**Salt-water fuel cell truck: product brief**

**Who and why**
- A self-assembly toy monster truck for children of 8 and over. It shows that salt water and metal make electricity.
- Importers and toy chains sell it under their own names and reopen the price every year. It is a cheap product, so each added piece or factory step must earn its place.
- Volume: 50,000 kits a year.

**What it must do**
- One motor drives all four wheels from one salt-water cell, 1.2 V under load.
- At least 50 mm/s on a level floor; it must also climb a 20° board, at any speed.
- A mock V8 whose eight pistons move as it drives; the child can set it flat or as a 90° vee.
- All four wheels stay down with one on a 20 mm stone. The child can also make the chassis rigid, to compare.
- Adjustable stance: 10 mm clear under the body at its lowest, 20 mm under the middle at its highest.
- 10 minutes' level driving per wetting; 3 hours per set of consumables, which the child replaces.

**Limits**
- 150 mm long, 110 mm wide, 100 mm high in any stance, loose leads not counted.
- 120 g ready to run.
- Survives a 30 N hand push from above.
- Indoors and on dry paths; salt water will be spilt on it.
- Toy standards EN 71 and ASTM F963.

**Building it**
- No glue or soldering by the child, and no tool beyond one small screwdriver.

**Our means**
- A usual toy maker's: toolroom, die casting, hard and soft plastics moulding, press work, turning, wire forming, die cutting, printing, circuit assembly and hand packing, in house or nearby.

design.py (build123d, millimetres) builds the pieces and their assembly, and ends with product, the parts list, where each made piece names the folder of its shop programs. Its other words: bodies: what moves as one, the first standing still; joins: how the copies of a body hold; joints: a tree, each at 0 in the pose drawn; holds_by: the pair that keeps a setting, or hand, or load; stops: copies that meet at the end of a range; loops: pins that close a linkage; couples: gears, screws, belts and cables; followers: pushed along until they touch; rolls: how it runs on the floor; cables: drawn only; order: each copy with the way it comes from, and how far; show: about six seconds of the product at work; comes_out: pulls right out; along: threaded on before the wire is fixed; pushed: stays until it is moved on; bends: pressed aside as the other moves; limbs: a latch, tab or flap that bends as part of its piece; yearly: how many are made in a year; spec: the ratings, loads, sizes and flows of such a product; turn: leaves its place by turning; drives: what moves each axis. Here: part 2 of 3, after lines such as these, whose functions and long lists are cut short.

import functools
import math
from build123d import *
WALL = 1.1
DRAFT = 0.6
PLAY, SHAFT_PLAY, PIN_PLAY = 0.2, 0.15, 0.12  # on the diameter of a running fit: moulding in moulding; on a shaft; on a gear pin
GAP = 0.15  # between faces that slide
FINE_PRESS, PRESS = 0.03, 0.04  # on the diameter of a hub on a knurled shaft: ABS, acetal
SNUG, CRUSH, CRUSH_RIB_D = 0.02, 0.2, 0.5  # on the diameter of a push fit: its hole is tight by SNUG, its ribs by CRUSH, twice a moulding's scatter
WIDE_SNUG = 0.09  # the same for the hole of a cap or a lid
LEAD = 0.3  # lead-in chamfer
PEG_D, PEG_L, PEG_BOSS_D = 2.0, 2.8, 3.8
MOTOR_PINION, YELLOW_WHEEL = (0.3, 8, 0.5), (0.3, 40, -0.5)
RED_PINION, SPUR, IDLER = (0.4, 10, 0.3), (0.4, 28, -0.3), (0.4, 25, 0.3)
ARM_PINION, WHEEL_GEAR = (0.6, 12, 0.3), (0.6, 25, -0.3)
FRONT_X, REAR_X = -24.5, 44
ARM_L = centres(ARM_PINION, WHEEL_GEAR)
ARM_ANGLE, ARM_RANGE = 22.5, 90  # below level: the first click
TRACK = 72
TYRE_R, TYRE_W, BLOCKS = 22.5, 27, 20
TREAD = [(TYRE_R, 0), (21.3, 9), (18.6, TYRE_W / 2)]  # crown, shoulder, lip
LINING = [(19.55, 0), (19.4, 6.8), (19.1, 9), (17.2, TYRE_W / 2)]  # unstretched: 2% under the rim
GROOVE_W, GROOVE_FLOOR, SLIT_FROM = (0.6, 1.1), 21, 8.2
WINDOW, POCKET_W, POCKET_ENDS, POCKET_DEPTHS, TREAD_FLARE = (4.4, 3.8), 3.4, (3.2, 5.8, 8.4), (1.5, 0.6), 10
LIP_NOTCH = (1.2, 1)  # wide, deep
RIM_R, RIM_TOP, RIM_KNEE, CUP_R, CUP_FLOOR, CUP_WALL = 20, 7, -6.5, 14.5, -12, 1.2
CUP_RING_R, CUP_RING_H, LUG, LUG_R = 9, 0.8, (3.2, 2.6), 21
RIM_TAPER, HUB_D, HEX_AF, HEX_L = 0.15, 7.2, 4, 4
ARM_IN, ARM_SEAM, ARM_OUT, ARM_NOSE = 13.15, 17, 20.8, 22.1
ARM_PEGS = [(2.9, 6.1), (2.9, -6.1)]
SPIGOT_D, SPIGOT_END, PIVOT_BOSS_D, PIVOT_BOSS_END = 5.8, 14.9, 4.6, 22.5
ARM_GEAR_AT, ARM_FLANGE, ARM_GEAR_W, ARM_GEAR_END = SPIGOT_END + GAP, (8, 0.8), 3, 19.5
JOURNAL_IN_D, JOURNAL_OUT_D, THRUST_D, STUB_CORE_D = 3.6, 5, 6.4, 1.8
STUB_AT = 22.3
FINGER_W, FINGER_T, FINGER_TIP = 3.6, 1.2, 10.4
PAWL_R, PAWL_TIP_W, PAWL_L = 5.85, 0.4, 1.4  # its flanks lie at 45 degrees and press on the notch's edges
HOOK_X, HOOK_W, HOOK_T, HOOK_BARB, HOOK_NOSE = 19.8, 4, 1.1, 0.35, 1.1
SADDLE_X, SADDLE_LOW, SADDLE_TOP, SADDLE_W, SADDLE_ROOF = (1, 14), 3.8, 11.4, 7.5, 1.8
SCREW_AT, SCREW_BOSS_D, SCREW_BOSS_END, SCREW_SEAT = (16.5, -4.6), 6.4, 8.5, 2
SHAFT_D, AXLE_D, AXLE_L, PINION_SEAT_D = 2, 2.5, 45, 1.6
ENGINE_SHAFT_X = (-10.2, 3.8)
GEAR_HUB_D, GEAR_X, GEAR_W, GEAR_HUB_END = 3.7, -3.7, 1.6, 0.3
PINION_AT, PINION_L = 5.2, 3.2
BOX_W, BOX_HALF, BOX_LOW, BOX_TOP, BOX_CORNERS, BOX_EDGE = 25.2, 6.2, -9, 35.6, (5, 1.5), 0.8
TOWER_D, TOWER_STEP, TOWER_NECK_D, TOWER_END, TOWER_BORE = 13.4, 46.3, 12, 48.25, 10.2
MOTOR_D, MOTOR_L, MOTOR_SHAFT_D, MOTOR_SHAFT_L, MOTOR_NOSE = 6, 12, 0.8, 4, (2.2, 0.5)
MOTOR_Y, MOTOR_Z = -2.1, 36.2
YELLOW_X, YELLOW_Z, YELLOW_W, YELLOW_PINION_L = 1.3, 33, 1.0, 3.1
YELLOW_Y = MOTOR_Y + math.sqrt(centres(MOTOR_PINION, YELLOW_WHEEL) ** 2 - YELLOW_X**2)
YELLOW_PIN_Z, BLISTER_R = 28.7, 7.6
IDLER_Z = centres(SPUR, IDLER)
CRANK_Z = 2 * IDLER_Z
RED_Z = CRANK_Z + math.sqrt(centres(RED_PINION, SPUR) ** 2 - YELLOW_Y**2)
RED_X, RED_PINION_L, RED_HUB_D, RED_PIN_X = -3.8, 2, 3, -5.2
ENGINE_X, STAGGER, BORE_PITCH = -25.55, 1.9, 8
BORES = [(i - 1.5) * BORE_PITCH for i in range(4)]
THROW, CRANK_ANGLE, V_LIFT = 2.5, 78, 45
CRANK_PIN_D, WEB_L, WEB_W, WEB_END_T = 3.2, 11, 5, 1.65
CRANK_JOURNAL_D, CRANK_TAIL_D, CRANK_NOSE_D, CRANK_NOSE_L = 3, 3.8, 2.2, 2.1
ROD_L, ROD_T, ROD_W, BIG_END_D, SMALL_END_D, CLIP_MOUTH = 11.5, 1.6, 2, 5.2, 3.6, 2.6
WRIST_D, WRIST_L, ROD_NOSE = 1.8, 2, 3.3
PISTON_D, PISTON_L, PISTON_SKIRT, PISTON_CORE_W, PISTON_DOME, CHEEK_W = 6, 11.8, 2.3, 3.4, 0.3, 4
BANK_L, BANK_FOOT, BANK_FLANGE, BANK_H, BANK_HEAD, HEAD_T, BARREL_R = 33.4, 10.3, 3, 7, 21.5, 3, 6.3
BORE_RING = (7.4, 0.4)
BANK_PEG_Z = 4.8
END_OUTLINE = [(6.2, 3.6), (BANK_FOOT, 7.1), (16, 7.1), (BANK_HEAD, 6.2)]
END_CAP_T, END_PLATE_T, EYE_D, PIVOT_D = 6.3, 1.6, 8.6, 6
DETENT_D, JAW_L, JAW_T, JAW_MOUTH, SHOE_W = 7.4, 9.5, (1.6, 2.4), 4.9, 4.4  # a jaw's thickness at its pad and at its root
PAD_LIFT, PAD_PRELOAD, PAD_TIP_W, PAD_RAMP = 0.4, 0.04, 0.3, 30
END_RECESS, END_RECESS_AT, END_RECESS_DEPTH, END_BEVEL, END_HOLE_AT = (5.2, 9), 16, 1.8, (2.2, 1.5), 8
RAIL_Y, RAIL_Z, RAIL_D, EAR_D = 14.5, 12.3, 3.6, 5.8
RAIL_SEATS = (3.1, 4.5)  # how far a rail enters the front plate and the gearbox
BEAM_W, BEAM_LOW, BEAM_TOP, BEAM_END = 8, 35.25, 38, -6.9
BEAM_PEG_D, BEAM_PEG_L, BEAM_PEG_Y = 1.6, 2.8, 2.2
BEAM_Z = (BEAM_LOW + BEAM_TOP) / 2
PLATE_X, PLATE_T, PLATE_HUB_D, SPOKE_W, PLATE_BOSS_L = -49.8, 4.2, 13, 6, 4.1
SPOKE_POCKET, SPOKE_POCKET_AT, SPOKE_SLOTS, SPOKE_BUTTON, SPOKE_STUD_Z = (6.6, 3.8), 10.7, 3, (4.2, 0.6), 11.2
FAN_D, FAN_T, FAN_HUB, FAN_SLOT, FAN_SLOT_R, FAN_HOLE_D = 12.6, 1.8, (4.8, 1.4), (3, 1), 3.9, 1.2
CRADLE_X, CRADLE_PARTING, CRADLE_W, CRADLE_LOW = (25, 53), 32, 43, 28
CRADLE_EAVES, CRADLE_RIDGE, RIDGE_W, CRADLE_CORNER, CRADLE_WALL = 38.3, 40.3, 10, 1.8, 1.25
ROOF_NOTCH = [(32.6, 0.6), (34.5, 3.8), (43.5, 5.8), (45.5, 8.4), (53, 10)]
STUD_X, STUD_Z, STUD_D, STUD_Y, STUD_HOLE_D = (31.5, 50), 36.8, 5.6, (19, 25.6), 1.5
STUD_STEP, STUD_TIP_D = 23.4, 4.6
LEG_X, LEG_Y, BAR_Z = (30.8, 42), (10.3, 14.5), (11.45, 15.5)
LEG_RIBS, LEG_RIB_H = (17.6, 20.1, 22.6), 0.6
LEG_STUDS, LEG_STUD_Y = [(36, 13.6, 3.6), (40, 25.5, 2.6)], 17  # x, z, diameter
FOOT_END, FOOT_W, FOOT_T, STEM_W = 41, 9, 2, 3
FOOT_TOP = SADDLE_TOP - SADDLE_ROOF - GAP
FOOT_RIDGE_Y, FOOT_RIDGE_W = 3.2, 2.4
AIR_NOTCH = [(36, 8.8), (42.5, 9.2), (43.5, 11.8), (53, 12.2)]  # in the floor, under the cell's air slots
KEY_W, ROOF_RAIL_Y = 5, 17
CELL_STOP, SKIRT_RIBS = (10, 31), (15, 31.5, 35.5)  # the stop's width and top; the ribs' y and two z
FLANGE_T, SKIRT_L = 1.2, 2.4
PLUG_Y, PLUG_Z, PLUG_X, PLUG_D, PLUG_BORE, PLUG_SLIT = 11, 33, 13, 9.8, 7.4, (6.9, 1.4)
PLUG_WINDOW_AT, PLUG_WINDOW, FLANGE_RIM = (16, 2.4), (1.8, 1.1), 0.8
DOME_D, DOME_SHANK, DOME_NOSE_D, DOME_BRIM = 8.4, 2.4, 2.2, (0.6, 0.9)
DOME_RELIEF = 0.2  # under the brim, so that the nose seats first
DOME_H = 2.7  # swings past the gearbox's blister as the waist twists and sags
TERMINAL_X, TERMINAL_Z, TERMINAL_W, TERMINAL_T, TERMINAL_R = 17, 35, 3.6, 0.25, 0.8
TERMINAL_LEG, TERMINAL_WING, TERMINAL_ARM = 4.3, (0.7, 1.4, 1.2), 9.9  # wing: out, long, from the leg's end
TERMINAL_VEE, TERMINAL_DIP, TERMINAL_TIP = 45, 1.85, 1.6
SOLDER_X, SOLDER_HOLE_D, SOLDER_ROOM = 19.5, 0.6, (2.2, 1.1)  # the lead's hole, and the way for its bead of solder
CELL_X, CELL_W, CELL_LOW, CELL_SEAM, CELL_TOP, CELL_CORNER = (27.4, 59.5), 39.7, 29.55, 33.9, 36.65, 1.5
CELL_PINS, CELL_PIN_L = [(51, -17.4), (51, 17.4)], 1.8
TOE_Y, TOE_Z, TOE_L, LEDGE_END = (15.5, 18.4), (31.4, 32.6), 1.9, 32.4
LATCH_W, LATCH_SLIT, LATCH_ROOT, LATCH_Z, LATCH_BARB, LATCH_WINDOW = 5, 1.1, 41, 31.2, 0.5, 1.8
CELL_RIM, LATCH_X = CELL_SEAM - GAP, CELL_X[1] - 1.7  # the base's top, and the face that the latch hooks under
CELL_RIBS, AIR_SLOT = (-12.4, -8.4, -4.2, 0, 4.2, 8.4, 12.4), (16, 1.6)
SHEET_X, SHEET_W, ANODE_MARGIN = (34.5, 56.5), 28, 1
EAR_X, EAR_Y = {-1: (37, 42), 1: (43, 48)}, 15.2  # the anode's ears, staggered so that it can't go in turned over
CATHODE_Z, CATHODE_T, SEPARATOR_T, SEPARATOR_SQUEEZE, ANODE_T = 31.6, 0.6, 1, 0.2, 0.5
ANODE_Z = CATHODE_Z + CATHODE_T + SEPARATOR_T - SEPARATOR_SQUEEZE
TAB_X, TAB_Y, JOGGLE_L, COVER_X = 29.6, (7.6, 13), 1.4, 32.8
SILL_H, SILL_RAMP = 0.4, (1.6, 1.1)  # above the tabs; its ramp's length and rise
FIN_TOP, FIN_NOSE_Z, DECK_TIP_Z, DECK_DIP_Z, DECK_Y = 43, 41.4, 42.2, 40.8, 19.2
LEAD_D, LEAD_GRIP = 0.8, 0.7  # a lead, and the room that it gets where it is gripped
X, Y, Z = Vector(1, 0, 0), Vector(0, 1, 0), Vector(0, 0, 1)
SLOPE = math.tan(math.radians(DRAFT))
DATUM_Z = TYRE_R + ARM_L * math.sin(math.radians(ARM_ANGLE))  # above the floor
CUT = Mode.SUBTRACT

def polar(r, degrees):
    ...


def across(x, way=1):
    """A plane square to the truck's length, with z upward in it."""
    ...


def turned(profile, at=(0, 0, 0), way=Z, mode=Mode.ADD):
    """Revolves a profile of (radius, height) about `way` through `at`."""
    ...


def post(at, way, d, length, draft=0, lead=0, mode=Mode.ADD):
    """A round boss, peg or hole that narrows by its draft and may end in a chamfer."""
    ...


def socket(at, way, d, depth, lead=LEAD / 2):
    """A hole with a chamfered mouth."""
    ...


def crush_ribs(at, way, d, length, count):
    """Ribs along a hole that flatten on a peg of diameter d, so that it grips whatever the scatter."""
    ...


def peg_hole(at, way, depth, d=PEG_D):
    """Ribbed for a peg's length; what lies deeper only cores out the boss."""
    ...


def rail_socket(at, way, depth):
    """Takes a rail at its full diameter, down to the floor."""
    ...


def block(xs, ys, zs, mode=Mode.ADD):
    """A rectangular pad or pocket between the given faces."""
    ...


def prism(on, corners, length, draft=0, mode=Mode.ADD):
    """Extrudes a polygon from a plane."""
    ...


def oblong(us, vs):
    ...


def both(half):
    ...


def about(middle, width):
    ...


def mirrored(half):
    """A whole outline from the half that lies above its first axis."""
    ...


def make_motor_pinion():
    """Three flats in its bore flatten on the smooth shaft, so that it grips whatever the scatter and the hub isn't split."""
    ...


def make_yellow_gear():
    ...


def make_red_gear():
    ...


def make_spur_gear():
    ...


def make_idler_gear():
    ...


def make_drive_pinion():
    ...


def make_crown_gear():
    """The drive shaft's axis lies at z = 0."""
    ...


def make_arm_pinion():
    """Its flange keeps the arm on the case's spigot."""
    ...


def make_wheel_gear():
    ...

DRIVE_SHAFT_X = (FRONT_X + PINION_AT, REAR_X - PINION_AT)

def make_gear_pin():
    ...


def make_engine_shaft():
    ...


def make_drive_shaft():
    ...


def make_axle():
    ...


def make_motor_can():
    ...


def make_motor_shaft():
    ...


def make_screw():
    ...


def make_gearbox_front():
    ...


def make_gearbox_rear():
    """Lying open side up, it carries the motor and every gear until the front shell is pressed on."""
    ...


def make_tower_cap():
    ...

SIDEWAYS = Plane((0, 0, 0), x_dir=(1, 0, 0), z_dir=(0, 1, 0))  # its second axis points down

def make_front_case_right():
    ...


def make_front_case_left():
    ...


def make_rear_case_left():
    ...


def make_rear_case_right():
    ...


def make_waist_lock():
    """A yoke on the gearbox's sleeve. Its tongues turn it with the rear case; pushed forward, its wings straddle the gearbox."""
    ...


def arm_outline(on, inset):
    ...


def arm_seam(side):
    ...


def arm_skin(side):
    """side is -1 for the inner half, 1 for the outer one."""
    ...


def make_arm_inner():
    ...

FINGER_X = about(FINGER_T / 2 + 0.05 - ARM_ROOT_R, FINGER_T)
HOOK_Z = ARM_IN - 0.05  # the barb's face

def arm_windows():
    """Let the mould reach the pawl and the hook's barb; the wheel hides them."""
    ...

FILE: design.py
@functools.cache
def make_arm_outer():
    """A strip of its wall runs on past the seam and over the collar: the finger that clicks into the notches. At the wheel's end a hook holds the halves shut."""
    depth, sunk = ARM_OUT - ARM_SEAM - WALL, FINGER_X[1] - 0.1
    finger = oblong(FINGER_X, both(FINGER_W / 2))
    pawl = mirrored([(sunk, PAWL_TIP_W / 2 - PAWL_R - sunk), (-PAWL_R, PAWL_TIP_W / 2)])
    barb, back, nose = HOOK_X - 0.1 - HOOK_BARB, HOOK_X + HOOK_T, HOOK_Z - HOOK_NOSE
    hook = [(HOOK_X, ARM_SEAM), (HOOK_X, HOOK_Z), (barb, HOOK_Z), (barb, HOOK_Z - PLAY), (HOOK_X, nose), (back - 0.1, nose), (back - 0.02, ARM_SEAM)]
    with BuildPart() as half:
        add(arm_skin(1))
        extrude(arm_outline(arm_seam(1), WALL), depth, mode=CUT)
        prism(arm_seam(1), finger, depth + 0.3)
        prism(arm_seam(-1), finger, ARM_SEAM - FINGER_TIP, DRAFT)
        prism(Plane.XY.offset(FINGER_TIP), pawl, PAWL_L)
        prism(Plane.XZ.offset(-HOOK_W / 2), hook, HOOK_W)
        add(arm_windows(), mode=CUT)
        for x, y in ARM_PEGS:
            post((x, y, ARM_SEAM), Z, PEG_BOSS_D, depth)
            post((x, y, ARM_SEAM), -Z, PEG_D, PEG_L - 0.3, lead=LEAD)
        post((ARM_L, 0, ARM_OUT), Z, JOURNAL_OUT_D + 2 * WALL + PLAY, ARM_NOSE - ARM_OUT)
        socket((ARM_L, 0, ARM_SEAM + depth), Z, JOURNAL_OUT_D + PLAY, ARM_NOSE)
        post((0, 0, ARM_OUT), Z, PIVOT_BOSS_D, PIVOT_BOSS_END - ARM_OUT, DRAFT)
        socket((0, 0, ARM_SEAM + depth), Z, SHAFT_D + SHAFT_PLAY, PIVOT_BOSS_END)  # the axle runs through to the boss's end
    return half.part


@functools.cache
def make_wheel():
    """A cup that is open outward; its lugs stand in the tyre's windows."""
    end, floor = STUB_AT - TRACK / 2, CUP_FLOOR + CUP_WALL
    knee = top = RIM_R - RIM_TAPER
    with BuildPart() as wheel:
        turned([(0, end), (HUB_D / 2, end), (HUB_D / 2, CUP_FLOOR), (CUP_R, CUP_FLOOR), (knee, RIM_KNEE), (RIM_R, 0), (top, RIM_TOP),
                (top - 1, RIM_TOP), (knee - CUP_WALL, RIM_KNEE + 0.5), (CUP_R - 0.5, floor), (HUB_D / 2, floor),
                (HUB_D / 2 - LEAD, end + HEX_L + CUP_WALL), (0, end + HEX_L + CUP_WALL)])
        with BuildSketch(Plane.XY.offset(CUP_FLOOR)):
            Circle(CUP_RING_R + 0.5)
            Circle(CUP_RING_R - 0.5, mode=CUT)
        extrude(amount=-CUP_RING_H)
        with PolarLocations((RIM_R - 0.5 + LUG_R) / 2, BLOCKS):
            Box(LUG_R - RIM_R + 0.5, *LUG)
        with BuildSketch(Plane.XY.offset(end)):
            RegularPolygon((HEX_AF - SNUG) / 2, 6, major_radius=False)
        extrude(amount=HEX_L, taper=DRAFT, mode=CUT)
        crush_ribs((0, 0, end), Z, HEX_AF, HEX_L, 6)
    return wheel.part


def lining():
    """The tyre's inside, from lip to lip."""
    return [(r, -h) for r, h in LINING[:0:-1]] + LINING


def tread_section(drop=0):
    """The tyre's section, or with `drop` all that lies less deep than that under its tread."""
    (crown, _), (shoulder, edge), (lip, end) = TREAD
    with BuildSketch(Plane.XZ) as section:
        with BuildLine():
            arc = ThreePointArc((shoulder - drop, -edge), (crown - drop, 0), (shoulder - drop, edge))
            if drop:
                Polyline(arc @ 1, (crown + 1, edge), (crown + 1, -edge), arc @ 0)
            else:
                Polyline(arc @ 1, (lip, end), *lining()[::-1], (lip, -end), arc @ 0)
        make_face()
    return section.sketch


@functools.cache
def make_tyre():
    """Twenty blocks, parted by grooves that run out as slits through the shoulders; moulded as a ring and stretched over the wheel."""
    inward = Plane((TYRE_R, 0, 0), x_dir=Y, z_dir=-X)
    lip = LINING[-1][0] - 1
    with BuildPart() as notch:
        block((lip, TYRE_R), both(LIP_NOTCH[0] / 2), both(LIP_NOTCH[1] / 2))
    with BuildPart() as groove:
        prism(Plane.XY.offset(-TYRE_W), mirrored([(lip, GROOVE_W[0] / 2), (TYRE_R + 0.1, GROOVE_W[1] / 2)]), 2 * TYRE_W)
        block((0, GROOVE_FLOOR), both(2), both(SLIT_FROM), CUT)
        for way in (-1, 1):
            add(notch.part.moved(Rot(0, 0, 180 / BLOCKS) * Pos(0, 0, way * (TYRE_W - LIP_NOTCH[1]) / 2)))
    with BuildPart() as deep:
        for way in (-1, 1):
            prism(inward, oblong(both(POCKET_W / 2 - LEAD), sorted((way * POCKET_ENDS[0], way * POCKET_ENDS[1]))), 3, TREAD_FLARE)
        revolve(tread_section(POCKET_DEPTHS[0]), Axis.Z, mode=Mode.INTERSECT)
    with BuildPart() as pockets:
        for way in (-1, 1):
            prism(inward, oblong(both(POCKET_W / 2), sorted((way * (POCKET_ENDS[1] - 1), way * POCKET_ENDS[2]))), 3, TREAD_FLARE)
        revolve(tread_section(POCKET_DEPTHS[1]), Axis.Z, mode=Mode.INTERSECT)
        add(deep.part.solids())
        prism(inward, oblong(both(WINDOW[0] / 2), both(WINDOW[1] / 2)), 3.4, TREAD_FLARE)
        prism(inward, oblong((0, math.pi * TYRE_R / BLOCKS), both(WINDOW[1] / 2)), TYRE_R - GROOVE_FLOOR, TREAD_FLARE)  # opens the window into the next groove
    with BuildPart() as tyre:
        revolve(tread_section(), Axis.Z)
        add([cut.rotate(Axis.Z, 360 * (k + 0.5) / BLOCKS) for cut in groove.part.solids() for k in range(BLOCKS)], mode=CUT)
        add([cut.rotate(Axis.Z, 360 * k / BLOCKS) for cut in pockets.part.solids() for k in range(BLOCKS)], mode=CUT)
    return tyre.part


# Engine


def web_spans():
    """Where each web of the crank lies along x."""
    pins = [ENGINE_X + x + way * STAGGER for x in BORES for way in (-1, 1)]
    faces = [pins[0] - WEB_END_T, *pins, pins[-1] + WEB_END_T]
    return list(zip(faces[::2], faces[1::2]))


FAN_X = PLATE_X - PLATE_T - PLAY  # the fan disc's back


@functools.cache
def make_crank():
    """A flat crank along x: throws 1 and 3 point to +y, 2 and 4 to -y."""
    webs, tail = web_spans(), -BOX_HALF - PLAY
    shoulder, nose = PLATE_X + PLATE_BOSS_L + GAP, FAN_X + FAN_HUB[1]
    with BuildPart() as crank:
        for start, end in webs:
            with BuildSketch(across(start)):
                SlotOverall(WEB_L, WEB_W)
            extrude(amount=end - start)
        for (start, end) in webs[1:-1]:
            for way in (-1, 1):
                block((start + WALL, end - WALL), both(WEB_L / 2 - 1.6), (way * WALL / 2, way * WEB_W), CUT)
        for k, x in enumerate(BORES):
            post((ENGINE_X + x - STAGGER, THROW * (-1) ** k, 0), X, CRANK_PIN_D, 2 * STAGGER)
        post((shoulder, 0, 0), X, CRANK_TAIL_D, webs[0][0] - shoulder)
        post((shoulder, 0, 0), -X, CRANK_JOURNAL_D, shoulder - nose)
        post((nose, 0, 0), -X, CRANK_NOSE_D, CRANK_NOSE_L, lead=LEAD)
        post((webs[-1][1], 0, 0), X, CRANK_TAIL_D, tail - webs[-1][1])
        socket((tail, 0, 0), -X, SHAFT_D - FINE_PRESS, tail - ENGINE_SHAFT_X[0])
    return crank.part


@functools.cache
def make_rod():
    """The big end is a clip, open away from the shank; the small end has a peg for the piston, and a nose that keeps the piston on it."""
    with BuildPart() as rod:
        with BuildSketch(across(-ROD_T / 2)):
            Circle(BIG_END_D / 2)
            Polygon(*oblong((0, ROD_L + ROD_NOSE), both(ROD_W / 2)), align=None)
            with Locations((ROD_L, 0)):
                Circle(SMALL_END_D / 2)
            Circle((CRANK_PIN_D + PLAY) / 2, mode=CUT)
            Polygon(*mirrored([(-BIG_END_D / 2, CLIP_MOUTH / 2 + 0.5), (-CLIP_MOUTH / 2, CLIP_MOUTH / 2), (0, CLIP_MOUTH / 2)]), align=None, mode=CUT)
        extrude(amount=ROD_T)
        post((ROD_T / 2, ROD_L, 0), X, WRIST_D, WRIST_L, lead=LEAD)
    return rod.part


def piston_core():
    """The slot for the rod's nose, and the hollow above it."""
    half, roof = ROD_T / 2 + GAP, ROD_NOSE + 2 * PLAY
    with BuildPart() as core:
        block(both(half), (-CHEEK_W, roof), both(PISTON_D))
        prism(outward(roof), oblong(both(half), both(PISTON_CORE_W / 2)), PISTON_L - WALL - 0.1 - roof, DRAFT)
    return core.part


@functools.cache
def make_piston():
    """Along +y from the rod's peg; below the skirt only one cheek is left, with the peg's hole. It goes on crosswise and is swung over the rod's nose."""
    r, foot = PISTON_D / 2, -CHEEK_W / 2
    with BuildPart() as piston:
        turned([(0, foot), (r, foot), (r, PISTON_L - PISTON_DOME - 0.4), (r - 0.4, PISTON_L - PISTON_DOME), (0, PISTON_L)], way=Y)
        block((-r, ROD_T / 2 + GAP), (foot, PISTON_SKIRT), both(r), CUT)
        for way in (-1, 1):
            block((0, r), (foot, PISTON_SKIRT), (way * CHEEK_W / 2, way * r), CUT)
        add(piston_core(), mode=CUT)
        post((0, 0, 0), X, WRIST_D + PLAY, r, mode=CUT)
    return piston.part


def outward(y):
    return Plane((0, y, 0), x_dir=X, z_dir=Y)


def barrels(inset, start, end):
    with BuildPart() as row:
        for x in BORES:
            post((x, start, 0), Y, 2 * (BARREL_R - inset), end - start, DRAFT)
        prism(outward(start), oblong(both(BANK_L / 2 - inset), both(BANK_H)), end - start, DRAFT, Mode.INTERSECT)
    return row.part


@functools.cache
def bank_skin():
    with BuildPart() as skin:
        block(both(BANK_L / 2), (BANK_FOOT, BANK_FOOT + BANK_FLANGE), both(BANK_H))
        add(barrels(0, BANK_FOOT + BANK_FLANGE, BANK_HEAD))
    return skin.part


BANK_PEG_Y = BANK_FOOT + BANK_FLANGE / 2


@functools.cache
def make_bank():
    """Four barrels under one head, hollow toward the crank. Four slanted ribs in each guide its piston all round, and let the rod pass between them."""
    bore, roof = PISTON_D + PLAY, BANK_HEAD - HEAD_T
    with BuildPart() as bank:
        add(bank_skin())
        add(barrels(WALL, BANK_FOOT, roof), mode=CUT)
        for x in BORES:
            for angle in range(45, 360, 90):
                along, up = polar(1, angle)
                prism(Plane((x, roof, 0), x_dir=(along, 0, up), z_dir=-Y), oblong((bore / 2 + 0.01, BARREL_R - 0.8), both(WALL / 2 + 0.05)), roof - BANK_FOOT, DRAFT)
            post((x, BANK_HEAD, 0), -Y, *BORE_RING, mode=CUT)
            socket((x, BANK_HEAD - BORE_RING[1], 0), -Y, bore, HEAD_T - BORE_RING[1], LEAD)
        for z in both(BANK_PEG_Z):
            post((-BANK_L / 2, BANK_PEG_Y, z), -X, PEG_D, PEG_L, lead=LEAD)
            post((BANK_L / 2, BANK_PEG_Y, z), X, PEG_D, END_PLATE_T, lead=LEAD)
    return bank.part


END_CAP_X = -BANK_L / 2 - END_CAP_T  # its front face
JAW_Z = (DETENT_D + PLAY) / 2  # a jaw's inner edge
END_CAP_OUTLINE = [(JAW_L, JAW_Z + JAW_T[1]), *END_OUTLINE[1:]]


def vee(r, end):
    """A bank's pad, or a flute for it, that points at the crank's axis: its tip at radius r, its flanks out to `end`."""
    return mirrored([(r, PAD_TIP_W / 2), (end, PAD_TIP_W / 2 + (end - r) / math.tan(math.radians(PAD_RAMP)))])


def end_cap_face():
    """A shoe bears on the front plate's boss, between two long jaws that reach round it."""
    with BuildSketch(across(END_CAP_X)) as face:
        Polygon(*mirrored([(0, JAW_Z + JAW_T[0]), *END_CAP_OUTLINE]), align=None)
        Circle(JAW_Z + JAW_T[0])
        Circle(JAW_Z, mode=CUT)
        Polygon(*oblong((-DETENT_D, 0), both(JAW_MOUTH / 2)), align=None, mode=CUT)
        slit = JAW_Z - SHOE_W / 2
        with Locations([(JAW_L / 2 - slit / 4, z) for z in both(JAW_Z - slit / 2)]):
            SlotOverall(JAW_L + slit / 2, slit, mode=CUT)
        with PolarLocations(0, 2, 90):
            Polygon(*vee(DETENT_D / 2 - PAD_LIFT, JAW_Z + 0.1), align=None)
        with Locations((END_HOLE_AT, 0)):
            Circle(PEG_D / 2, mode=CUT)
    return face.sketch


@functools.cache
def make_end_cap():
    """The thick front end of a bank. The pads of its two jaws click into opposite flutes of the front plate's boss, flat or raised, and give way to about 2 N on the bank's head."""
    depth = END_CAP_T - END_RECESS_DEPTH - WALL
    with BuildPart() as cap:
        extrude(end_cap_face(), END_PLATE_T)
        prism(across(END_CAP_X + END_PLATE_T), mirrored(END_CAP_OUTLINE), END_CAP_T - END_PLATE_T, DRAFT)
        bevel = [(END_CAP_X, BANK_HEAD - END_BEVEL[0]), (END_CAP_X + END_BEVEL[1], BANK_HEAD), (END_CAP_X, BANK_HEAD)]
        prism(Plane.XY.offset(-BANK_H), bevel, 2 * BANK_H, mode=CUT)
        with BuildSketch(Plane((-BANK_L / 2, 0, 0), x_dir=Y, z_dir=-X)):
            Polygon(*mirrored(END_CAP_OUTLINE), align=None)
            offset(amount=-WALL - 0.1, kind=Kind.INTERSECTION)
        extrude(amount=depth, taper=DRAFT, mode=CUT)
        for z in both(BANK_PEG_Z):
            post((-BANK_L / 2 - depth, BANK_PEG_Y, z), X, PEG_BOSS_D, depth, DRAFT)
            peg_hole((-BANK_L / 2, BANK_PEG_Y, z), -X, END_CAP_T)
        with BuildSketch(across(END_CAP_X)):
            with Locations((END_RECESS_AT, 0)):
                RectangleRounded(*END_RECESS, 0.8)
                Rectangle(WALL, END_RECESS[1], mode=CUT)
        extrude(amount=END_RECESS_DEPTH, mode=CUT)
    return cap.part


@functools.cache
def make_end_plate():
    with BuildPart() as plate:
        with BuildSketch(across(BANK_L / 2)):
            Polygon(*mirrored([(0, END_OUTLINE[0][1]), *END_OUTLINE]), align=None)
            Circle(EYE_D / 2)
            Circle((PIVOT_D + PLAY) / 2, mode=CUT)
        extrude(amount=END_PLATE_T)
        for z in both(BANK_PEG_Z):
            peg_hole((BANK_L / 2, BANK_PEG_Y, z), X, END_PLATE_T)
    return plate.part


@functools.cache
def make_front_plate():
    """Three spokes about the crank's axis: one up to the beam, two down to the rails."""
    front, reach = PLATE_X - PLATE_T, math.hypot(RAIL_Y, CRANK_Z - RAIL_Z)
    with BuildPart() as plate:
        post((PLATE_X, 0, 0), -X, PLATE_HUB_D, PLATE_T, DRAFT)
        prism(across(PLATE_X, -1), oblong(both(BEAM_W / 2), (0, BEAM_TOP - CRANK_Z)), PLATE_T, DRAFT)
        block((front, front + PLATE_T - WALL - 0.1), both(BEAM_W / 2 - WALL - 0.1), (PLATE_HUB_D / 2 + 0.5, BEAM_LOW - CRANK_Z - 0.6), CUT)
        post((PLATE_X - WALL, 0, SPOKE_STUD_Z), -X, PEG_D, PLATE_T - WALL - LEAD, DRAFT, LEAD)
        for y in both(RAIL_Y):
            spoke = Plane((PLATE_X, 0, 0), x_dir=(0, y, RAIL_Z - CRANK_Z), z_dir=-X)
            with BuildSketch(spoke):
                SlotCenterPoint((reach / 2, 0), (reach, 0), SPOKE_W)
            extrude(amount=PLATE_T, taper=DRAFT)
            with BuildSketch(spoke.offset(PLATE_T)), Locations((SPOKE_POCKET_AT, 0)):
                Rectangle(*SPOKE_POCKET)
            extrude(amount=-1.2, mode=CUT)
            with BuildSketch(spoke.offset(PLATE_T)), Locations((SPOKE_POCKET_AT, 0)), GridLocations((SPOKE_POCKET[0] - 1.2) / (SPOKE_SLOTS - 1), 0, SPOKE_SLOTS, 1):
                Rectangle(1.2, SPOKE_POCKET[1])
            extrude(amount=WALL + 0.1 - PLATE_T, mode=CUT)
            post((front, y, RAIL_Z - CRANK_Z), -X, *SPOKE_BUTTON, lead=LEAD)
            rail_socket((PLATE_X, y, RAIL_Z - CRANK_Z), -X, RAIL_SEATS[0])
        for y in both(BEAM_PEG_Y):
            peg_hole((PLATE_X, y, BEAM_Z - CRANK_Z), -X, BEAM_PEG_L + 0.2, BEAM_PEG_D)
        post((front, 0, 0), X, PLATE_HUB_D - 2 * WALL - 0.2, PLATE_T - WALL - 0.3, mode=CUT)
        post((PLATE_X, 0, 0), X, DETENT_D, PLATE_BOSS_L, lead=2 * LEAD)
        floor = DETENT_D / 2 - PAD_LIFT + PAD_PRELOAD
        with BuildSketch(across(PLATE_X)), PolarLocations(0, 360 // V_LIFT):
            Polygon(*vee(floor, DETENT_D / 2 + 0.05), align=None)
        extrude(amount=PLATE_BOSS_L, mode=CUT)  # flutes for the banks' detents
        post((PLATE_X + PLATE_BOSS_L, 0, 0), -X, CRANK_JOURNAL_D + PLAY, PLATE_BOSS_L + PLATE_T, DRAFT, mode=CUT)
    return plate.part


@functools.cache
def make_fan_disc():
    with BuildPart() as disc:
        post((0, 0, 0), Z, FAN_D, FAN_T, lead=LEAD)
        post((0, 0, 0), -Z, *FAN_HUB)
        with Locations((0, 0, FAN_T)), PolarLocations(FAN_SLOT_R, 3):
            Box(*FAN_SLOT, 1.6, mode=CUT)
        peg_hole((0, 0, -FAN_HUB[1]), Z, CRANK_NOSE_L + 0.1, CRANK_NOSE_D)
        post((0, 0, FAN_T), -Z, FAN_HOLE_D, FAN_T, mode=CUT)
    return disc.part


@functools.cache
def make_top_beam():
    half = (BEAM_TOP - BEAM_LOW) / 2
    with BuildPart() as beam:
        block((PLATE_X, BEAM_END), both(BEAM_W / 2), both(half))
        chamfer(beam.edges().filter_by(Axis.X).group_by(Axis.Z)[-1], LEAD)
        block((PLATE_X + 1.5, BEAM_END - 1.5), both(BEAM_W / 2 - WALL - 0.1), (-half, 0), CUT)
        for y in both(BEAM_PEG_Y):
            post((PLATE_X, y, 0), -X, BEAM_PEG_D, BEAM_PEG_L, lead=LEAD / 2)
            post((BEAM_END, y, 0), X, BEAM_PEG_D, BEAM_PEG_L, lead=LEAD / 2)
    return beam.part


@functools.cache
def make_side_rail():
    """Goes into its two sockets at full diameter: the rails carry the engine's overhang."""
    with BuildPart() as rail:
        post((PLATE_X, 0, 0), X, RAIL_D, RAIL_SEATS[1] - BOX_HALF - PLATE_X, lead=LEAD)
        post((PLATE_X, 0, 0), -X, RAIL_D, RAIL_SEATS[0], lead=LEAD)
    return rail.part


# Cradle, connector and cell


def cradle_outline(on, inset):
    half = [(CRADLE_W / 2, CRADLE_LOW), (CRADLE_W / 2, CRADLE_EAVES), (RIDGE_W / 2, CRADLE_RIDGE)]
    with BuildSketch(on) as outline:
        Polygon(*half, *[(-y, z) for y, z in half[::-1]], align=None)
        if inset:
            offset(amount=-inset, kind=Kind.INTERSECTION)
        if inset < CRADLE_CORNER - 0.4:
            fillet([v for v in outline.vertices() if abs(v.X) > RIDGE_W], CRADLE_CORNER - inset)
    return outline.sketch


@functools.cache
def cradle_room():
    front, rear = CRADLE_X
    with BuildPart() as room:
        extrude(cradle_outline(across(rear, -1), CRADLE_WALL), rear - front - SKIRT_L, taper=DRAFT - 0.05)
    return room.part


@functools.cache
def make_cradle():
    """A sleeve for the cell on two legs, with a foot that the rear case's halves close over."""
    front, rear = CRADLE_X
    (inner, outer), (low, bar) = LEG_Y, BAR_Z
    frame = [(outer, CRADLE_LOW + 0.6), (inner, CRADLE_LOW + 0.6), (inner, bar), (-inner, bar), (-inner, CRADLE_LOW + 0.6), (-outer, CRADLE_LOW + 0.6), (-outer, low), (outer, low)]
    with BuildPart() as cradle:
        extrude(cradle_outline(across(CRADLE_PARTING), 0), rear - CRADLE_PARTING, taper=DRAFT - 0.05)
        extrude(cradle_outline(across(CRADLE_PARTING, -1), 0), CRADLE_PARTING - front, taper=DRAFT - 0.05)
        prism(across(CRADLE_PARTING, -1), frame, CRADLE_PARTING - LEG_X[0])
        prism(across(CRADLE_PARTING), oblong(both(outer), BAR_Z), LEG_X[1] - CRADLE_PARTING, DRAFT)
        for way in (-1, 1):
            prism(across(CRADLE_PARTING), oblong(sorted((way * inner, way * outer)), (low, CRADLE_LOW + 0.6)), LEG_X[1] - CRADLE_PARTING, DRAFT)
            for z in LEG_RIBS:
                prism(across(CRADLE_PARTING), oblong(sorted((way * (outer - 0.5), way * (outer + LEG_RIB_H))), (z - 0.7, z + 0.7)), LEG_X[1] - CRADLE_PARTING, DRAFT)
        for way in (-1, 1):
            prism(across(LEG_X[1], -1), oblong(sorted((way * (inner + CRADLE_WALL), way * (outer - CRADLE_WALL))), (bar, CRADLE_LOW - 0.2)), LEG_X[1] - CRADLE_PARTING, DRAFT, CUT)
            for x in STUD_X:
                post((x, way * STUD_Y[0], STUD_Z), way * Y, STUD_D, STUD_STEP - STUD_Y[0], DRAFT)
                post((x, way * STUD_STEP, STUD_Z), way * Y, STUD_TIP_D, STUD_Y[1] - STUD_STEP, DRAFT, 0.7)
                post((x, way * STUD_Y[1], STUD_Z), -way * Y, STUD_HOLE_D, STUD_Y[1] - CRADLE_W / 2, DRAFT, mode=CUT)
            for x, z, d in LEG_STUDS:
                post((x, way * (outer - 0.5), z), way * Y, d, LEG_STUD_Y - outer + 0.5, DRAFT, LEAD)
        prism(across(LEG_X[1], -1), oblong(both(outer - CRADLE_WALL), (low + CRADLE_WALL, bar - CRADLE_WALL)), LEG_X[1] - CRADLE_PARTING, DRAFT, CUT)
        prism(across(CRADLE_PARTING), oblong(both(STEM_W / 2), (FOOT_TOP - 0.5, low + 0.5)), FOOT_END - CRADLE_PARTING, DRAFT)
        prism(across(CRADLE_PARTING), oblong(both(FOOT_W / 2), (FOOT_TOP - FOOT_T, FOOT_TOP)), FOOT_END - CRADLE_PARTING, DRAFT)
        saddle = SADDLE_TOP - FOOT_RIDGE_Y * SLOPE
        for y in both(FOOT_RIDGE_Y):  # the saddle's roof is gripped between a land under the bar and a crush ridge on the foot
            (left, right), land = about(y, FOOT_RIDGE_W), about(y, FOOT_RIDGE_W / 2)
            prism(across(CRADLE_PARTING), [(left, low + GAP), (land[0], saddle), (land[1], saddle), (right, low + GAP)], FOOT_END - CRADLE_PARTING)
            prism(across(CRADLE_PARTING), [(left, FOOT_TOP - GAP), (right, FOOT_TOP - GAP), (y, saddle - SADDLE_ROOF + CRUSH / 2)], FOOT_END - CRADLE_PARTING)
        add(cradle_room(), mode=CUT)
        extrude(cradle_outline(across(front), CRADLE_WALL), SKIRT_L, mode=CUT)  # the connector's seat
        sunk = CRADLE_WALL + (CRUSH - WIDE_SNUG - CRUSH_RIB_D) / 2
        rib_y, *rib_zs = SKIRT_RIBS
        for way in (-1, 1):
            for y, z in (rib_y, CRADLE_LOW + sunk), *((CRADLE_W / 2 - sunk, z) for z in rib_zs):
                post((front + SKIRT_L, way * y, z), -X, CRUSH_RIB_D, SKIRT_L - LEAD, lead=LEAD / 2)
        block((front + PLAY, CELL_X[0]), both(CELL_STOP[0] / 2), (CRADLE_LOW + WALL / 2, CELL_STOP[1]))  # takes the push on the cell off the connector
        notch = [(AIR_NOTCH[0][0], KEY_W / 2 + PLAY), *AIR_NOTCH, (rear, KEY_W / 2)]  # the strip between the two stops the fin of a cell that is upside down
        for way in (-1, 1):
            prism(Plane.XY.offset(CRADLE_LOW), [(x, way * y) for x, y in notch[::-way]], CELL_LOW - CRADLE_LOW, mode=CUT)
            prism(across(front + SKIRT_L), oblong(about(way * ROOF_RAIL_Y, WALL + LEAD), (CELL_TOP + 0.1, CRADLE_EAVES)), rear - front - SKIRT_L, DRAFT - 0.05)  # keeps the cell's nose down
        prism(Plane.XY.offset(CELL_TOP), mirrored(ROOF_NOTCH), FIN_TOP - CELL_TOP, mode=CUT)
    return cradle.part


def plug_hollow(y):
    """Behind the partition, where the terminal's arm springs."""
    with BuildPart() as hollow:
        post((CRADLE_X[0], y, PLUG_Z + 0.6), -X, PLUG_BORE - 1.4, CRADLE_X[0] - TERMINAL_X - TERMINAL_T - WALL, DRAFT)
    return hollow.part


def plug_window(way):
    with BuildPart() as window:
        block(about(PLUG_WINDOW_AT[0], PLUG_WINDOW[0]), about(way * (PLUG_Y + PLUG_WINDOW_AT[1]), PLUG_WINDOW[1]), (PLUG_Z + 1.5, PLUG_Z + 2 * PLUG_D))
    return window.part

@functools.cache
def make_connector():
    """A lid for the cradle's front with two barrels, each with a terminal's seat and a slit for its lead."""
    back = CRADLE_X[0]
    face, wall = back - FLANGE_T, TERMINAL_X + TERMINAL_T
    with BuildPart() as connector:
        extrude(cradle_outline(across(face, -1), 0.05), FLANGE_RIM)
        extrude(cradle_outline(across(face, -1), WALL), FLANGE_RIM, mode=CUT)
        extrude(cradle_outline(across(face), 0.05), FLANGE_T, taper=2 * DRAFT)
        extrude(cradle_outline(across(back), CRADLE_WALL - WIDE_SNUG / 2), SKIRT_L - PLAY)
        extrude(cradle_outline(across(back + SKIRT_L, -1), CRADLE_WALL + WALL), SKIRT_L, taper=2 * DRAFT, mode=CUT)
        block((back, back + SKIRT_L), both(CELL_STOP[0] / 2 + PLAY), (CRADLE_LOW, CELL_STOP[1] + PLAY), CUT)
        for way in (-1, 1):
            y = way * PLUG_Y
            post((face, y, PLUG_Z), -X, PLUG_D, face - PLUG_X, 1)
            turned([(0, 0), (PLUG_BORE / 2 + LEAD / 2, 0), (PLUG_BORE / 2, LEAD / 2), (PLUG_BORE / 2, DOME_SHANK + 0.2), (PLUG_BORE / 2 - 0.1, wall - PLUG_X), (0, wall - PLUG_X)], (PLUG_X, y, PLUG_Z), X, CUT)
            crush_ribs((PLUG_X, y, PLUG_Z), X, PLUG_BORE + WIDE_SNUG, wall - PLUG_X, 4)
            add(plug_hollow(y), mode=CUT)
            block((wall, wall + WALL), (y - TERMINAL_W / 2 - 0.05, y + TERMINAL_W / 2 + 0.05), (PLUG_Z - 0.2, TERMINAL_Z + TERMINAL_T + 0.03), CUT)
            block((wall, wall + WALL), about(y, SOLDER_ROOM[0]), (TERMINAL_Z, TERMINAL_Z + TERMINAL_T + SOLDER_ROOM[1]), CUT)
            wedge = mirrored([(PLUG_X, PLUG_SLIT[1] / 2), (PLUG_X + PLUG_SLIT[0] - 2 * LEAD_D, PLUG_SLIT[1] / 2 - 0.1), (PLUG_X + PLUG_SLIT[0], LEAD_GRIP / 2)])
            prism(Plane.XY.offset(TERMINAL_Z - 0.5), [(x, y + side) for x, side in wedge], PLUG_D / 2, mode=CUT)  # the lead jams in its narrow end
            add(plug_window(way), mode=CUT)
    return connector.part


@functools.cache
def make_dome():
    """Shuts a barrel. It is pushed in until its nose clamps the terminal's leg on the partition; the brim stays clear."""
    r = (PLUG_BORE + WIDE_SNUG) / 2
    with BuildPart() as dome:
        with BuildSketch(Plane.XZ):
            with BuildLine():
                outside = TangentArc((0, DOME_H), (DOME_D / 2 - DOME_BRIM[0], DOME_BRIM[1]), tangent=(1, 0))
                inside = RadiusArc((0, DOME_H - WALL), (r - WALL, 0), r - WALL + 0.1)
                Polyline(outside @ 1, (DOME_D / 2, DOME_BRIM[1]), (DOME_D / 2, DOME_RELIEF), (r, DOME_RELIEF), (r, LEAD - DOME_SHANK), (r - LEAD / 2, -DOME_SHANK), (r - WALL, -DOME_SHANK), inside @ 1)
                Line(inside @ 0, outside @ 0)
            make_face()
        revolve(axis=Axis.Z)
        post((0, 0, DOME_H - WALL + 0.2), -Z, DOME_NOSE_D, DOME_H - WALL + 0.2 + TERMINAL_X - PLUG_X, DRAFT)
    return dome.part


# The terminal's strip from the leg's end: a straight, then the bend that follows it (degrees, + toward its top face)
TERMINAL_RUN = [(TERMINAL_LEG, -90), (TERMINAL_ARM, -TERMINAL_VEE), (TERMINAL_DIP, 2 * TERMINAL_VEE), (TERMINAL_TIP, 0)]
TERMINAL_FOOT_Z = TERMINAL_Z - TERMINAL_R - TERMINAL_LEG


@functools.cache
def make_terminal():
    """A leg that stands up along z, with two wings that lie on the partition, and a spring arm along +x that ends in a vee. The factory solders a motor lead into the arm's hole."""
    out, long, start = TERMINAL_WING
    with BuildPart() as terminal:
        with BuildSketch(Plane.XZ.offset(-TERMINAL_W / 2)):
            with BuildLine():
                at, heading = Vector(TERMINAL_T / 2, 0), Vector(0, 1)
                for straight, angle in TERMINAL_RUN:
                    at = Line(at, at + heading * straight) @ 1
                    if angle:
                        bend = JernArc(at, heading, TERMINAL_R + TERMINAL_T / 2, angle)
                        at, heading = bend @ 1, bend % 1
            trace(line_width=TERMINAL_T)
        extrude(amount=TERMINAL_W, dir=-Y)
        prism(across(0), [(y, z) for z, y in mirrored([(start, TERMINAL_W / 2), (start + long / 2, TERMINAL_W / 2 + out), (start + long, TERMINAL_W / 2 + out)])], TERMINAL_T)
        post((SOLDER_X - TERMINAL_X, 0, TERMINAL_Z - TERMINAL_FOOT_Z), Z, SOLDER_HOLE_D, TERMINAL_T, mode=CUT)
    return terminal.part


def cell_outline(on, front, inset):
    with BuildSketch(on) as outline:
        with Locations(((front + CELL_X[1]) / 2, 0)):
            RectangleRounded(CELL_X[1] - front - 2 * inset, CELL_W - 2 * inset, CELL_CORNER - inset)
    return outline.sketch


def cell_seam(side):
    return Plane((0, 0, CELL_SEAM), x_dir=X, z_dir=side * Z)


@functools.cache
def cell_base_skin():
    with BuildPart() as skin:
        extrude(cell_outline(cell_seam(-1), CELL_X[0], 0), CELL_SEAM - CELL_LOW, taper=DRAFT)
        chamfer(skin.faces().sort_by(Axis.Z)[0].edges(), LEAD)
    return skin.part


def base_windows():
    """Open from below: under the two ledges, and the rebate for the latch."""
    with BuildPart() as windows:
        for way in (-1, 1):
            block((CELL_X[0] + WALL + 0.1, LEDGE_END), (way * (TOE_Y[0] - 0.35), way * (TOE_Y[1] + 0.35)), (CELL_LOW, TOE_Z[1]))
        block((LATCH_X - LATCH_BARB - PLAY, LATCH_X), both(LATCH_W / 2 + PLAY), (CELL_LOW, LATCH_Z))
    return windows.part.solids()


@functools.cache
def make_cell_base():
    """A tray whose ribs carry the cathode over air slots; at the front they rise under the two tabs. A ramp lifts each terminal over a sill, behind which it clicks down on its tab and holds the cell with over 2 N."""
    floor, middle = CELL_LOW + WALL, sum(SHEET_X) / 2
    front, rear = CELL_X[0] + WALL / 2, CELL_X[1] - WALL / 2
    with BuildPart() as base:
        add(cell_base_skin())
        extrude(cell_outline(cell_seam(-1), CELL_X[0], WALL), CELL_SEAM - floor, taper=DRAFT, mode=CUT)
        for y in CELL_RIBS:
            block((front, rear), (y - WALL / 2, y + WALL / 2), (floor, CATHODE_Z))
            if abs(y) > TAB_Y[0]:
                block((front, SHEET_X[0] - JOGGLE_L - 0.2), (y - WALL / 2, y + WALL / 2), (floor, ANODE_Z + (ANODE_T - CATHODE_T) * (y > 0)))
        for way in (-1, 1):
            block((front, rear), (way * (SHEET_W / 2 + 0.1), way * (SHEET_W / 2 + 0.1 + WALL)), (floor, CELL_SEAM))
            start, end = EAR_X[way]
            block((start - WALL - GAP, end + WALL + GAP), (way * (SHEET_W / 2 + 0.1), way * (EAR_Y + GAP + WALL)), (floor, CELL_SEAM))
            block((start - GAP, end + GAP), (0, way * (EAR_Y + GAP)), (ANODE_Z - 2 * PLAY, CELL_SEAM), CUT)
        block((SHEET_X[1] + 0.1, rear), both(SHEET_W / 2 + 0.5), (floor, ANODE_Z))
        block((SHEET_X[0] - 0.1 - WALL, SHEET_X[0] - 0.1), both(TAB_Y[0] - 0.1), (floor, ANODE_Z + ANODE_T))
        with BuildSketch(Plane.XY.offset(CELL_LOW)), Locations([(middle, (a + b) / 2) for a, b in zip(CELL_RIBS, CELL_RIBS[1:])]):
            SlotOverall(*AIR_SLOT)
        extrude(amount=WALL, mode=CUT)
        for x, y in CELL_PINS:
            post((x, y, floor), Z, PEG_BOSS_D + 1, CELL_SEAM - floor, DRAFT)
            socket((x, y, CELL_RIM), -Z, PEG_D + PLAY, PEG_L)
        for way in (-1, 1):  # ledges for the cover's toes
            block((front, LEDGE_END), (way * (SHEET_W + WALL) / 2, way * (CELL_W - WALL) / 2), (TOE_Z[1], CELL_SEAM))
        block((SHEET_X[1] - WALL / 2, rear), both(CELL_RIBS[-3]), (floor, CATHODE_Z))  # backs the latch's rebate
        add(base_windows(), mode=CUT)
        block((LATCH_X, CELL_X[1]), both(LATCH_W / 2 + PLAY), (CELL_LOW, CELL_SEAM), CUT)
        block(CELL_X, both(CELL_W), (CELL_RIM, CELL_TOP), CUT)  # the cover lies on the separator, not on the rim
        nose, sill, top = CELL_X[0], TAB_X - PLAY, ANODE_Z + ANODE_T + SILL_H
        for y in both(PLUG_Y):
            side = Plane.XZ.offset(-y - TERMINAL_W / 2 - 1)
            prism(side, [(front, floor), (sill + 0.05, floor), (sill, top), (front, top)], TERMINAL_W + 2)
            prism(side, [(nose, top - SILL_RAMP[1]), (nose + SILL_RAMP[0], top), (nose, top)], TERMINAL_W + 2, mode=CUT)
    return base.part


def cover_crest(inset):
    """The fin that stands in the cradle's notch, and the swept deck behind the cradle."""
    clear, rear, deck = 0.4 + inset, CELL_X[1] - 0.1 - inset, CRADLE_X[1] + 0.4 + inset
    foot = Plane.XY.offset(CELL_TOP - WALL)
    with BuildPart() as wings:
        prism(foot, oblong((deck, rear), both(DECK_Y - inset)), FIN_TOP - foot.origin.Z, 1)
        dip = [(0, DECK_DIP_Z), (RIDGE_W * 0.7, DECK_DIP_Z), (RIDGE_W + 1, DECK_TIP_Z - 0.3), (CELL_W / 2, DECK_TIP_Z), (CELL_W / 2, FIN_TOP + 2), (0, FIN_TOP + 2)]
        for way in (-1, 1):
            prism(across(deck - 1), [(way * y, z - inset) for y, z in dip], rear - deck + 2, mode=CUT)
    with BuildPart() as crest:
        (nose, _), (x1, y1), (x2, y2) = ROOF_NOTCH[:3]
        prism(foot, mirrored([(nose + 0.6 + clear, 1.4 - inset * 0.6), (x1 + clear, y1 - clear), (x2, y2 - clear), (rear, y2 - clear + 0.4)]), FIN_TOP - inset - foot.origin.Z, 1)
        prism(Plane.XZ.offset(-RIDGE_W), [(nose, FIN_NOSE_Z - inset), (deck - 4, FIN_TOP - inset), (deck - 4, FIN_TOP + 1), (nose, FIN_TOP + 1)], 2 * RIDGE_W, mode=CUT)
        add(wings.part)
    return crest.part


@functools.cache
def cell_cover_skin():
    with BuildPart() as skin:
        extrude(cell_outline(cell_seam(1), COVER_X, 0), CELL_TOP - CELL_SEAM, taper=2 * DRAFT)
        chamfer(skin.faces().sort_by(Axis.Z)[-1].edges(), LEAD)
        add(cover_crest(0))
    return skin.part


def latch_window():
    # Lets the mould reach the latch's barb from above, and vents the cell's hydrogen
    face, top = LATCH_X + GAP, FIN_TOP + WALL
    with BuildPart() as window:
        prism(Plane.XZ.offset(-LATCH_W / 2), [(face - LATCH_WINDOW, LATCH_Z), (face, LATCH_Z), (face + GAP, top), (face - LATCH_WINDOW - GAP, top)], LATCH_W)
    return window.part


@functools.cache
def make_cell_cover():
    """Its ribs press the anode on the wet separator. Two toes hook in at the front; a tongue of the rear wall latches, and a fingernail frees it with 3 N."""
    ceiling = CELL_TOP - WALL
    with BuildPart() as cover:
        add(cell_cover_skin())
        extrude(cell_outline(cell_seam(1), COVER_X, WALL), ceiling - CELL_SEAM, taper=2 * DRAFT, mode=CUT)
        add(cover_crest(WALL), mode=CUT)
        deck = CRADLE_X[1] + 0.4 + WALL
        for way in (-1, 1):
            for y in CELL_RIBS[-2:]:
                block((COVER_X + 0.5, deck), (way * (y - WALL / 2), way * (y + WALL / 2)), (ANODE_Z + ANODE_T, ceiling))
        for x, y in CELL_PINS:
            post((x, y, ceiling), -Z, PEG_BOSS_D, ceiling - CELL_SEAM, 3 * DRAFT)
            post((x, y, CELL_SEAM), -Z, PEG_D, CELL_PIN_L, lead=LEAD)
        (sole, instep), heel, tip = TOE_Z, COVER_X + WALL, COVER_X - TOE_L
        toe = [(heel, CELL_SEAM), (heel - 0.1, sole), (tip, sole), (tip, instep - LEAD), (tip + LEAD, instep), (COVER_X, instep), (COVER_X, CELL_SEAM)]
        for y in -TOE_Y[0], TOE_Y[1]:
            prism(Plane.XZ.offset(-y), toe, TOE_Y[1] - TOE_Y[0])
        back, face, barb, end = CELL_X[1], LATCH_X + GAP, LATCH_X - LATCH_BARB, CELL_LOW + PLAY
        tongue = [(back - WALL / 2, FIN_TOP - WALL / 2), (back - WALL / 2, CELL_SEAM), (back, CELL_SEAM), (back - 0.1, end), (face, end),
                  (barb, LATCH_Z - LEAD), (barb, LATCH_Z), (face, LATCH_Z), (face, FIN_TOP - WALL / 2)]
        prism(Plane.XZ.offset(-LATCH_W / 2), tongue, LATCH_W)
        add(latch_window(), mode=CUT)
        for way in (-1, 1):
            prism(cell_seam(1), oblong((barb, back + LEAD), sorted((way * (LATCH_W / 2 - 0.1), way * (LATCH_W / 2 + LATCH_SLIT)))), LATCH_ROOT - CELL_SEAM, DRAFT, CUT)
    return cover.part


def make_cathode():
    """Carbon and PTFE on nickel mesh, black face up; its tab is joggled to the anode's level."""
    rise = ANODE_Z + ANODE_T - CATHODE_Z - CATHODE_T
    under = [(SHEET_X[0], 0), (SHEET_X[0] - JOGGLE_L, rise), (TAB_X, rise)]
    with BuildPart() as cathode:
        block(SHEET_X, both(SHEET_W / 2), (0, CATHODE_T))
        prism(Plane.XZ.offset(-TAB_Y[1]), under + [(x, z + CATHODE_T) for x, z in under[::-1]], TAB_Y[1] - TAB_Y[0])
    return cathode.part


def separator_outline():
    return [(x, y, 0.5) for x, y in oblong(SHEET_X, both(SHEET_W / 2))]


def anode_outline():
    """Corners as (x, y, radius): the sheet, its two ears, and its tab on the left."""
    front, rear, edge = SHEET_X[0] + ANODE_MARGIN, SHEET_X[1] - ANODE_MARGIN, SHEET_W / 2 - ANODE_MARGIN
    left, right = ([(x, way * y) for x, y in [(start, edge), (start, EAR_Y), (end, EAR_Y), (end, edge), (rear, edge)]] for way, (start, end) in EAR_X.items())
    return [(x, y, 0.5) for x, y in [(TAB_X, -edge), *left, *right[::-1], (front, edge), (front, -TAB_Y[0]), (TAB_X, -TAB_Y[0])]]


def flat_sheet(outline, thickness):
    with BuildPart() as sheet:
        with BuildSketch() as blank:
            Polygon(*[corner[:2] for corner in outline], align=None)
            fillet(blank.vertices(), outline[0][2])
        extrude(amount=thickness)
    return sheet.part


def make_separator():
    return flat_sheet(separator_outline(), SEPARATOR_T)


def make_anode():
    return flat_sheet(anode_outline(), ANODE_T)


# Where everything stands. The waist is free; on a level floor it lies straight

TRUCK = Pos(0, 0, DATUM_Z)
SIDES, ENDS = {"left": -1, "right": 1}, {"front": (FRONT_X, -1), "rear": (REAR_X, 1)}
CORNERS = [(end, side) for end in ENDS for side in SIDES]
CYLINDERS = [(side, k) for side in SIDES for k in range(len(BORES))]


def on_axis(at, z_dir, x_dir, spin=0):
    return TRUCK * Plane(at, x_dir=x_dir, z_dir=z_dir).location * Rot(0, 0, spin)


def lengthwise(x, y, z, spin=0):
    return on_axis((x, y, z), X, Y, spin)


def meshing(spin, gear, mate, toward):
    """The angle at which a gear's mate, which lies `toward` from it, takes its teeth."""
    return toward + 180 + 180 / mate[1] - (spin - toward) * gear[1] / mate[1]


def case_place(end):
    x, way = ENDS[end]
    return on_axis((x, 0, 0), Z, -way * X)


def arm_place(end, side):
    (x, way), (out, down) = ENDS[end], polar(1, ARM_ANGLE)
    return on_axis((x, 0, 0), SIDES[side] * Y, (way * out, 0, -down))


def wheel_spin(end, side):
    """A tread block stands on the floor."""
    return ENDS[end][1] * SIDES[side] * (90 - ARM_ANGLE)


def stub_place(end, side):
    return arm_place(end, side) * Pos(ARM_L, 0, 0) * Rot(0, 0, wheel_spin(end, side))


def bank_place(side):
    return TRUCK * Pos(ENGINE_X + SIDES[side] * STAGGER / 2, 0, CRANK_Z) * Rot(90 - 90 * SIDES[side], 0, 0)


def throw(side, k):
    """Where a crank pin lies in its bank: along the bore, and off it."""
    return polar(SIDES[side] * THROW, CRANK_ANGLE + 180 * k)


def rod_place(side, k):
    along, off = throw(side, k)
    return bank_place(side) * Pos(BORES[k], along, off) * Rot(-math.degrees(math.asin(off / ROD_L)), 0, 0)


def piston_place(side, k):
    along, off = throw(side, k)
    return bank_place(side) * Pos(BORES[k], along + math.sqrt(ROD_L**2 - off**2), 0)


RED_SPIN = 90
SPUR_SPIN = meshing(RED_SPIN, RED_PINION, SPUR, math.degrees(math.atan2(CRANK_Z - RED_Z, -YELLOW_Y)))
IDLER_SPIN = meshing(SPUR_SPIN, SPUR, IDLER, -90)
MOTOR_SPIN = meshing(0, YELLOW_WHEEL, MOTOR_PINION, math.degrees(math.atan2(MOTOR_Y - YELLOW_Y, -YELLOW_X)))
MOTOR_PLACE = TRUCK * Pos(0, MOTOR_Y, MOTOR_Z) * Rot(180, 0, 0)

if __name__ == "__main__":
    axle, pin, terminal = make_axle(), make_gear_pin(), make_terminal()
    assembly = Compound(children=[
        TRUCK * make_gearbox_front(),  # Gearbox front-1
        TRUCK * make_gearbox_rear(),  # Gearbox rear-1
        TRUCK * Pos(0, 0, TOWER_STEP + 0.1) * make_tower_cap(),  # Tower cap-1
        MOTOR_PLACE * make_motor_can(),  # Motor can-1
        MOTOR_PLACE * make_motor_shaft(),  # Motor shaft-1
        TRUCK * Pos(0, MOTOR_Y, MOTOR_Z - MOTOR_SHAFT_L) * Rot(0, 0, MOTOR_SPIN) * make_motor_pinion(),  # Motor pinion-1
        TRUCK * Pos(YELLOW_X, YELLOW_Y, YELLOW_PIN_Z) * pin,  # Gear pin-1
        TRUCK * Pos(YELLOW_X, YELLOW_Y, YELLOW_Z) * make_yellow_gear(),  # Yellow gear-1
        lengthwise(RED_PIN_X, YELLOW_Y, RED_Z) * pin,  # Gear pin-2
        lengthwise(RED_X, YELLOW_Y, RED_Z, RED_SPIN) * make_red_gear(),  # Red gear-1
        lengthwise(ENGINE_SHAFT_X[0], 0, CRANK_Z) * make_engine_shaft(),  # Engine shaft-1
        lengthwise(GEAR_X, 0, CRANK_Z, SPUR_SPIN) * make_spur_gear(),  # Spur gear-1
        lengthwise(GEAR_X, 0, IDLER_Z, IDLER_SPIN) * make_idler_gear(),  # Idler gear-1
        lengthwise(GEAR_X, 0, 0, meshing(IDLER_SPIN, IDLER, SPUR, -90)) * make_spur_gear(),  # Spur gear-2
        lengthwise(DRIVE_SHAFT_X[0], 0, 0) * make_drive_shaft(),  # Drive shaft-1
        *[case_place(end) * Plane((PINION_AT, 0, 0), x_dir=Y, z_dir=X).location * make_drive_pinion() for end in ENDS],  # Drive pinion
        *[case_place(end) * Plane((0, 0, 0), x_dir=X, z_dir=-Y).location * make_crown_gear() for end in ENDS],  # Crown gear
        *[case_place(end) * SIDEWAYS.offset(-AXLE_L / 2).location * axle for end in ENDS],  # Axle
        case_place("front") * make_front_case_left(),  # Front case left-1
        case_place("front") * make_front_case_right(),  # Front case right-1
        case_place("rear") * make_rear_case_left(),  # Rear case left-1
        case_place("rear") * make_rear_case_right(),  # Rear case right-1
        case_place("rear") * Plane((SCREW_AT[0], SCREW_SEAT, SCREW_AT[1]), x_dir=X, z_dir=Y).location * make_screw(),  # Screw-1
        TRUCK * make_waist_lock(),  # Waist lock-1
        *[arm_place(*corner) * make_arm_inner() for corner in CORNERS],  # Arm inner
        *[arm_place(*corner) * make_arm_outer() for corner in CORNERS],  # Arm outer
        *[arm_place(*corner) * Pos(0, 0, ARM_GEAR_AT) * Rot(0, 0, meshing(wheel_spin(*corner), WHEEL_GEAR, ARM_PINION, 180)) * make_arm_pinion() for corner in CORNERS],  # Arm pinion
        *[stub_place(*corner) * make_wheel_gear() for corner in CORNERS],  # Wheel gear
        *[stub_place(*corner) * Pos(0, 0, TRACK / 2) * make_wheel() for corner in CORNERS],  # Wheel
        *[stub_place(*corner) * Pos(0, 0, TRACK / 2) * make_tyre() for corner in CORNERS],  # Tyre
        TRUCK * Pos(0, 0, CRANK_Z) * Rot(CRANK_ANGLE, 0, 0) * make_crank(),  # Crank-1
        *[rod_place(*cylinder) * make_rod() for cylinder in CYLINDERS],  # Rod
        *[piston_place(*cylinder) * make_piston() for cylinder in CYLINDERS],  # Piston
        *[bank_place(side) * make_bank() for side in SIDES],  # Bank
        *[bank_place(side) * make_end_cap() for side in SIDES],  # End cap
        *[bank_place(side) * make_end_plate() for side in SIDES],  # End plate
        TRUCK * Pos(0, 0, CRANK_Z) * make_front_plate(),  # Front plate-1
        on_axis((FAN_X, 0, CRANK_Z), -X, Z) * make_fan_disc(),  # Fan disc-1
        TRUCK * Pos(0, 0, BEAM_Z) * make_top_beam(),  # Top beam-1
        *[TRUCK * Pos(0, y, RAIL_Z) * make_side_rail() for y in both(RAIL_Y)],  # Side rail
        TRUCK * make_cradle(),  # Cradle-1
        TRUCK * make_connector(),  # Connector-1
        *[on_axis((PLUG_X, y, PLUG_Z), -X, Z) * make_dome() for y in both(PLUG_Y)],  # Dome
        *[TRUCK * Pos(TERMINAL_X, y, TERMINAL_FOOT_Z) * terminal for y in both(PLUG_Y)],  # Terminal
        TRUCK * make_cell_base(),  # Cell base-1
        TRUCK * Pos(0, 0, CATHODE_Z) * make_cathode(),  # Cathode-1
        TRUCK * Pos(0, 0, CATHODE_Z + CATHODE_T) * make_separator(),  # Separator-1
        TRUCK * Pos(0, 0, ANODE_Z) * make_anode(),  # Anode-1
        TRUCK * make_cell_cover(),  # Cell cover-1
    ])


# The product

WHITE, BLUE = "#f4f2ee plastic", "clear #0650b4 plastic"
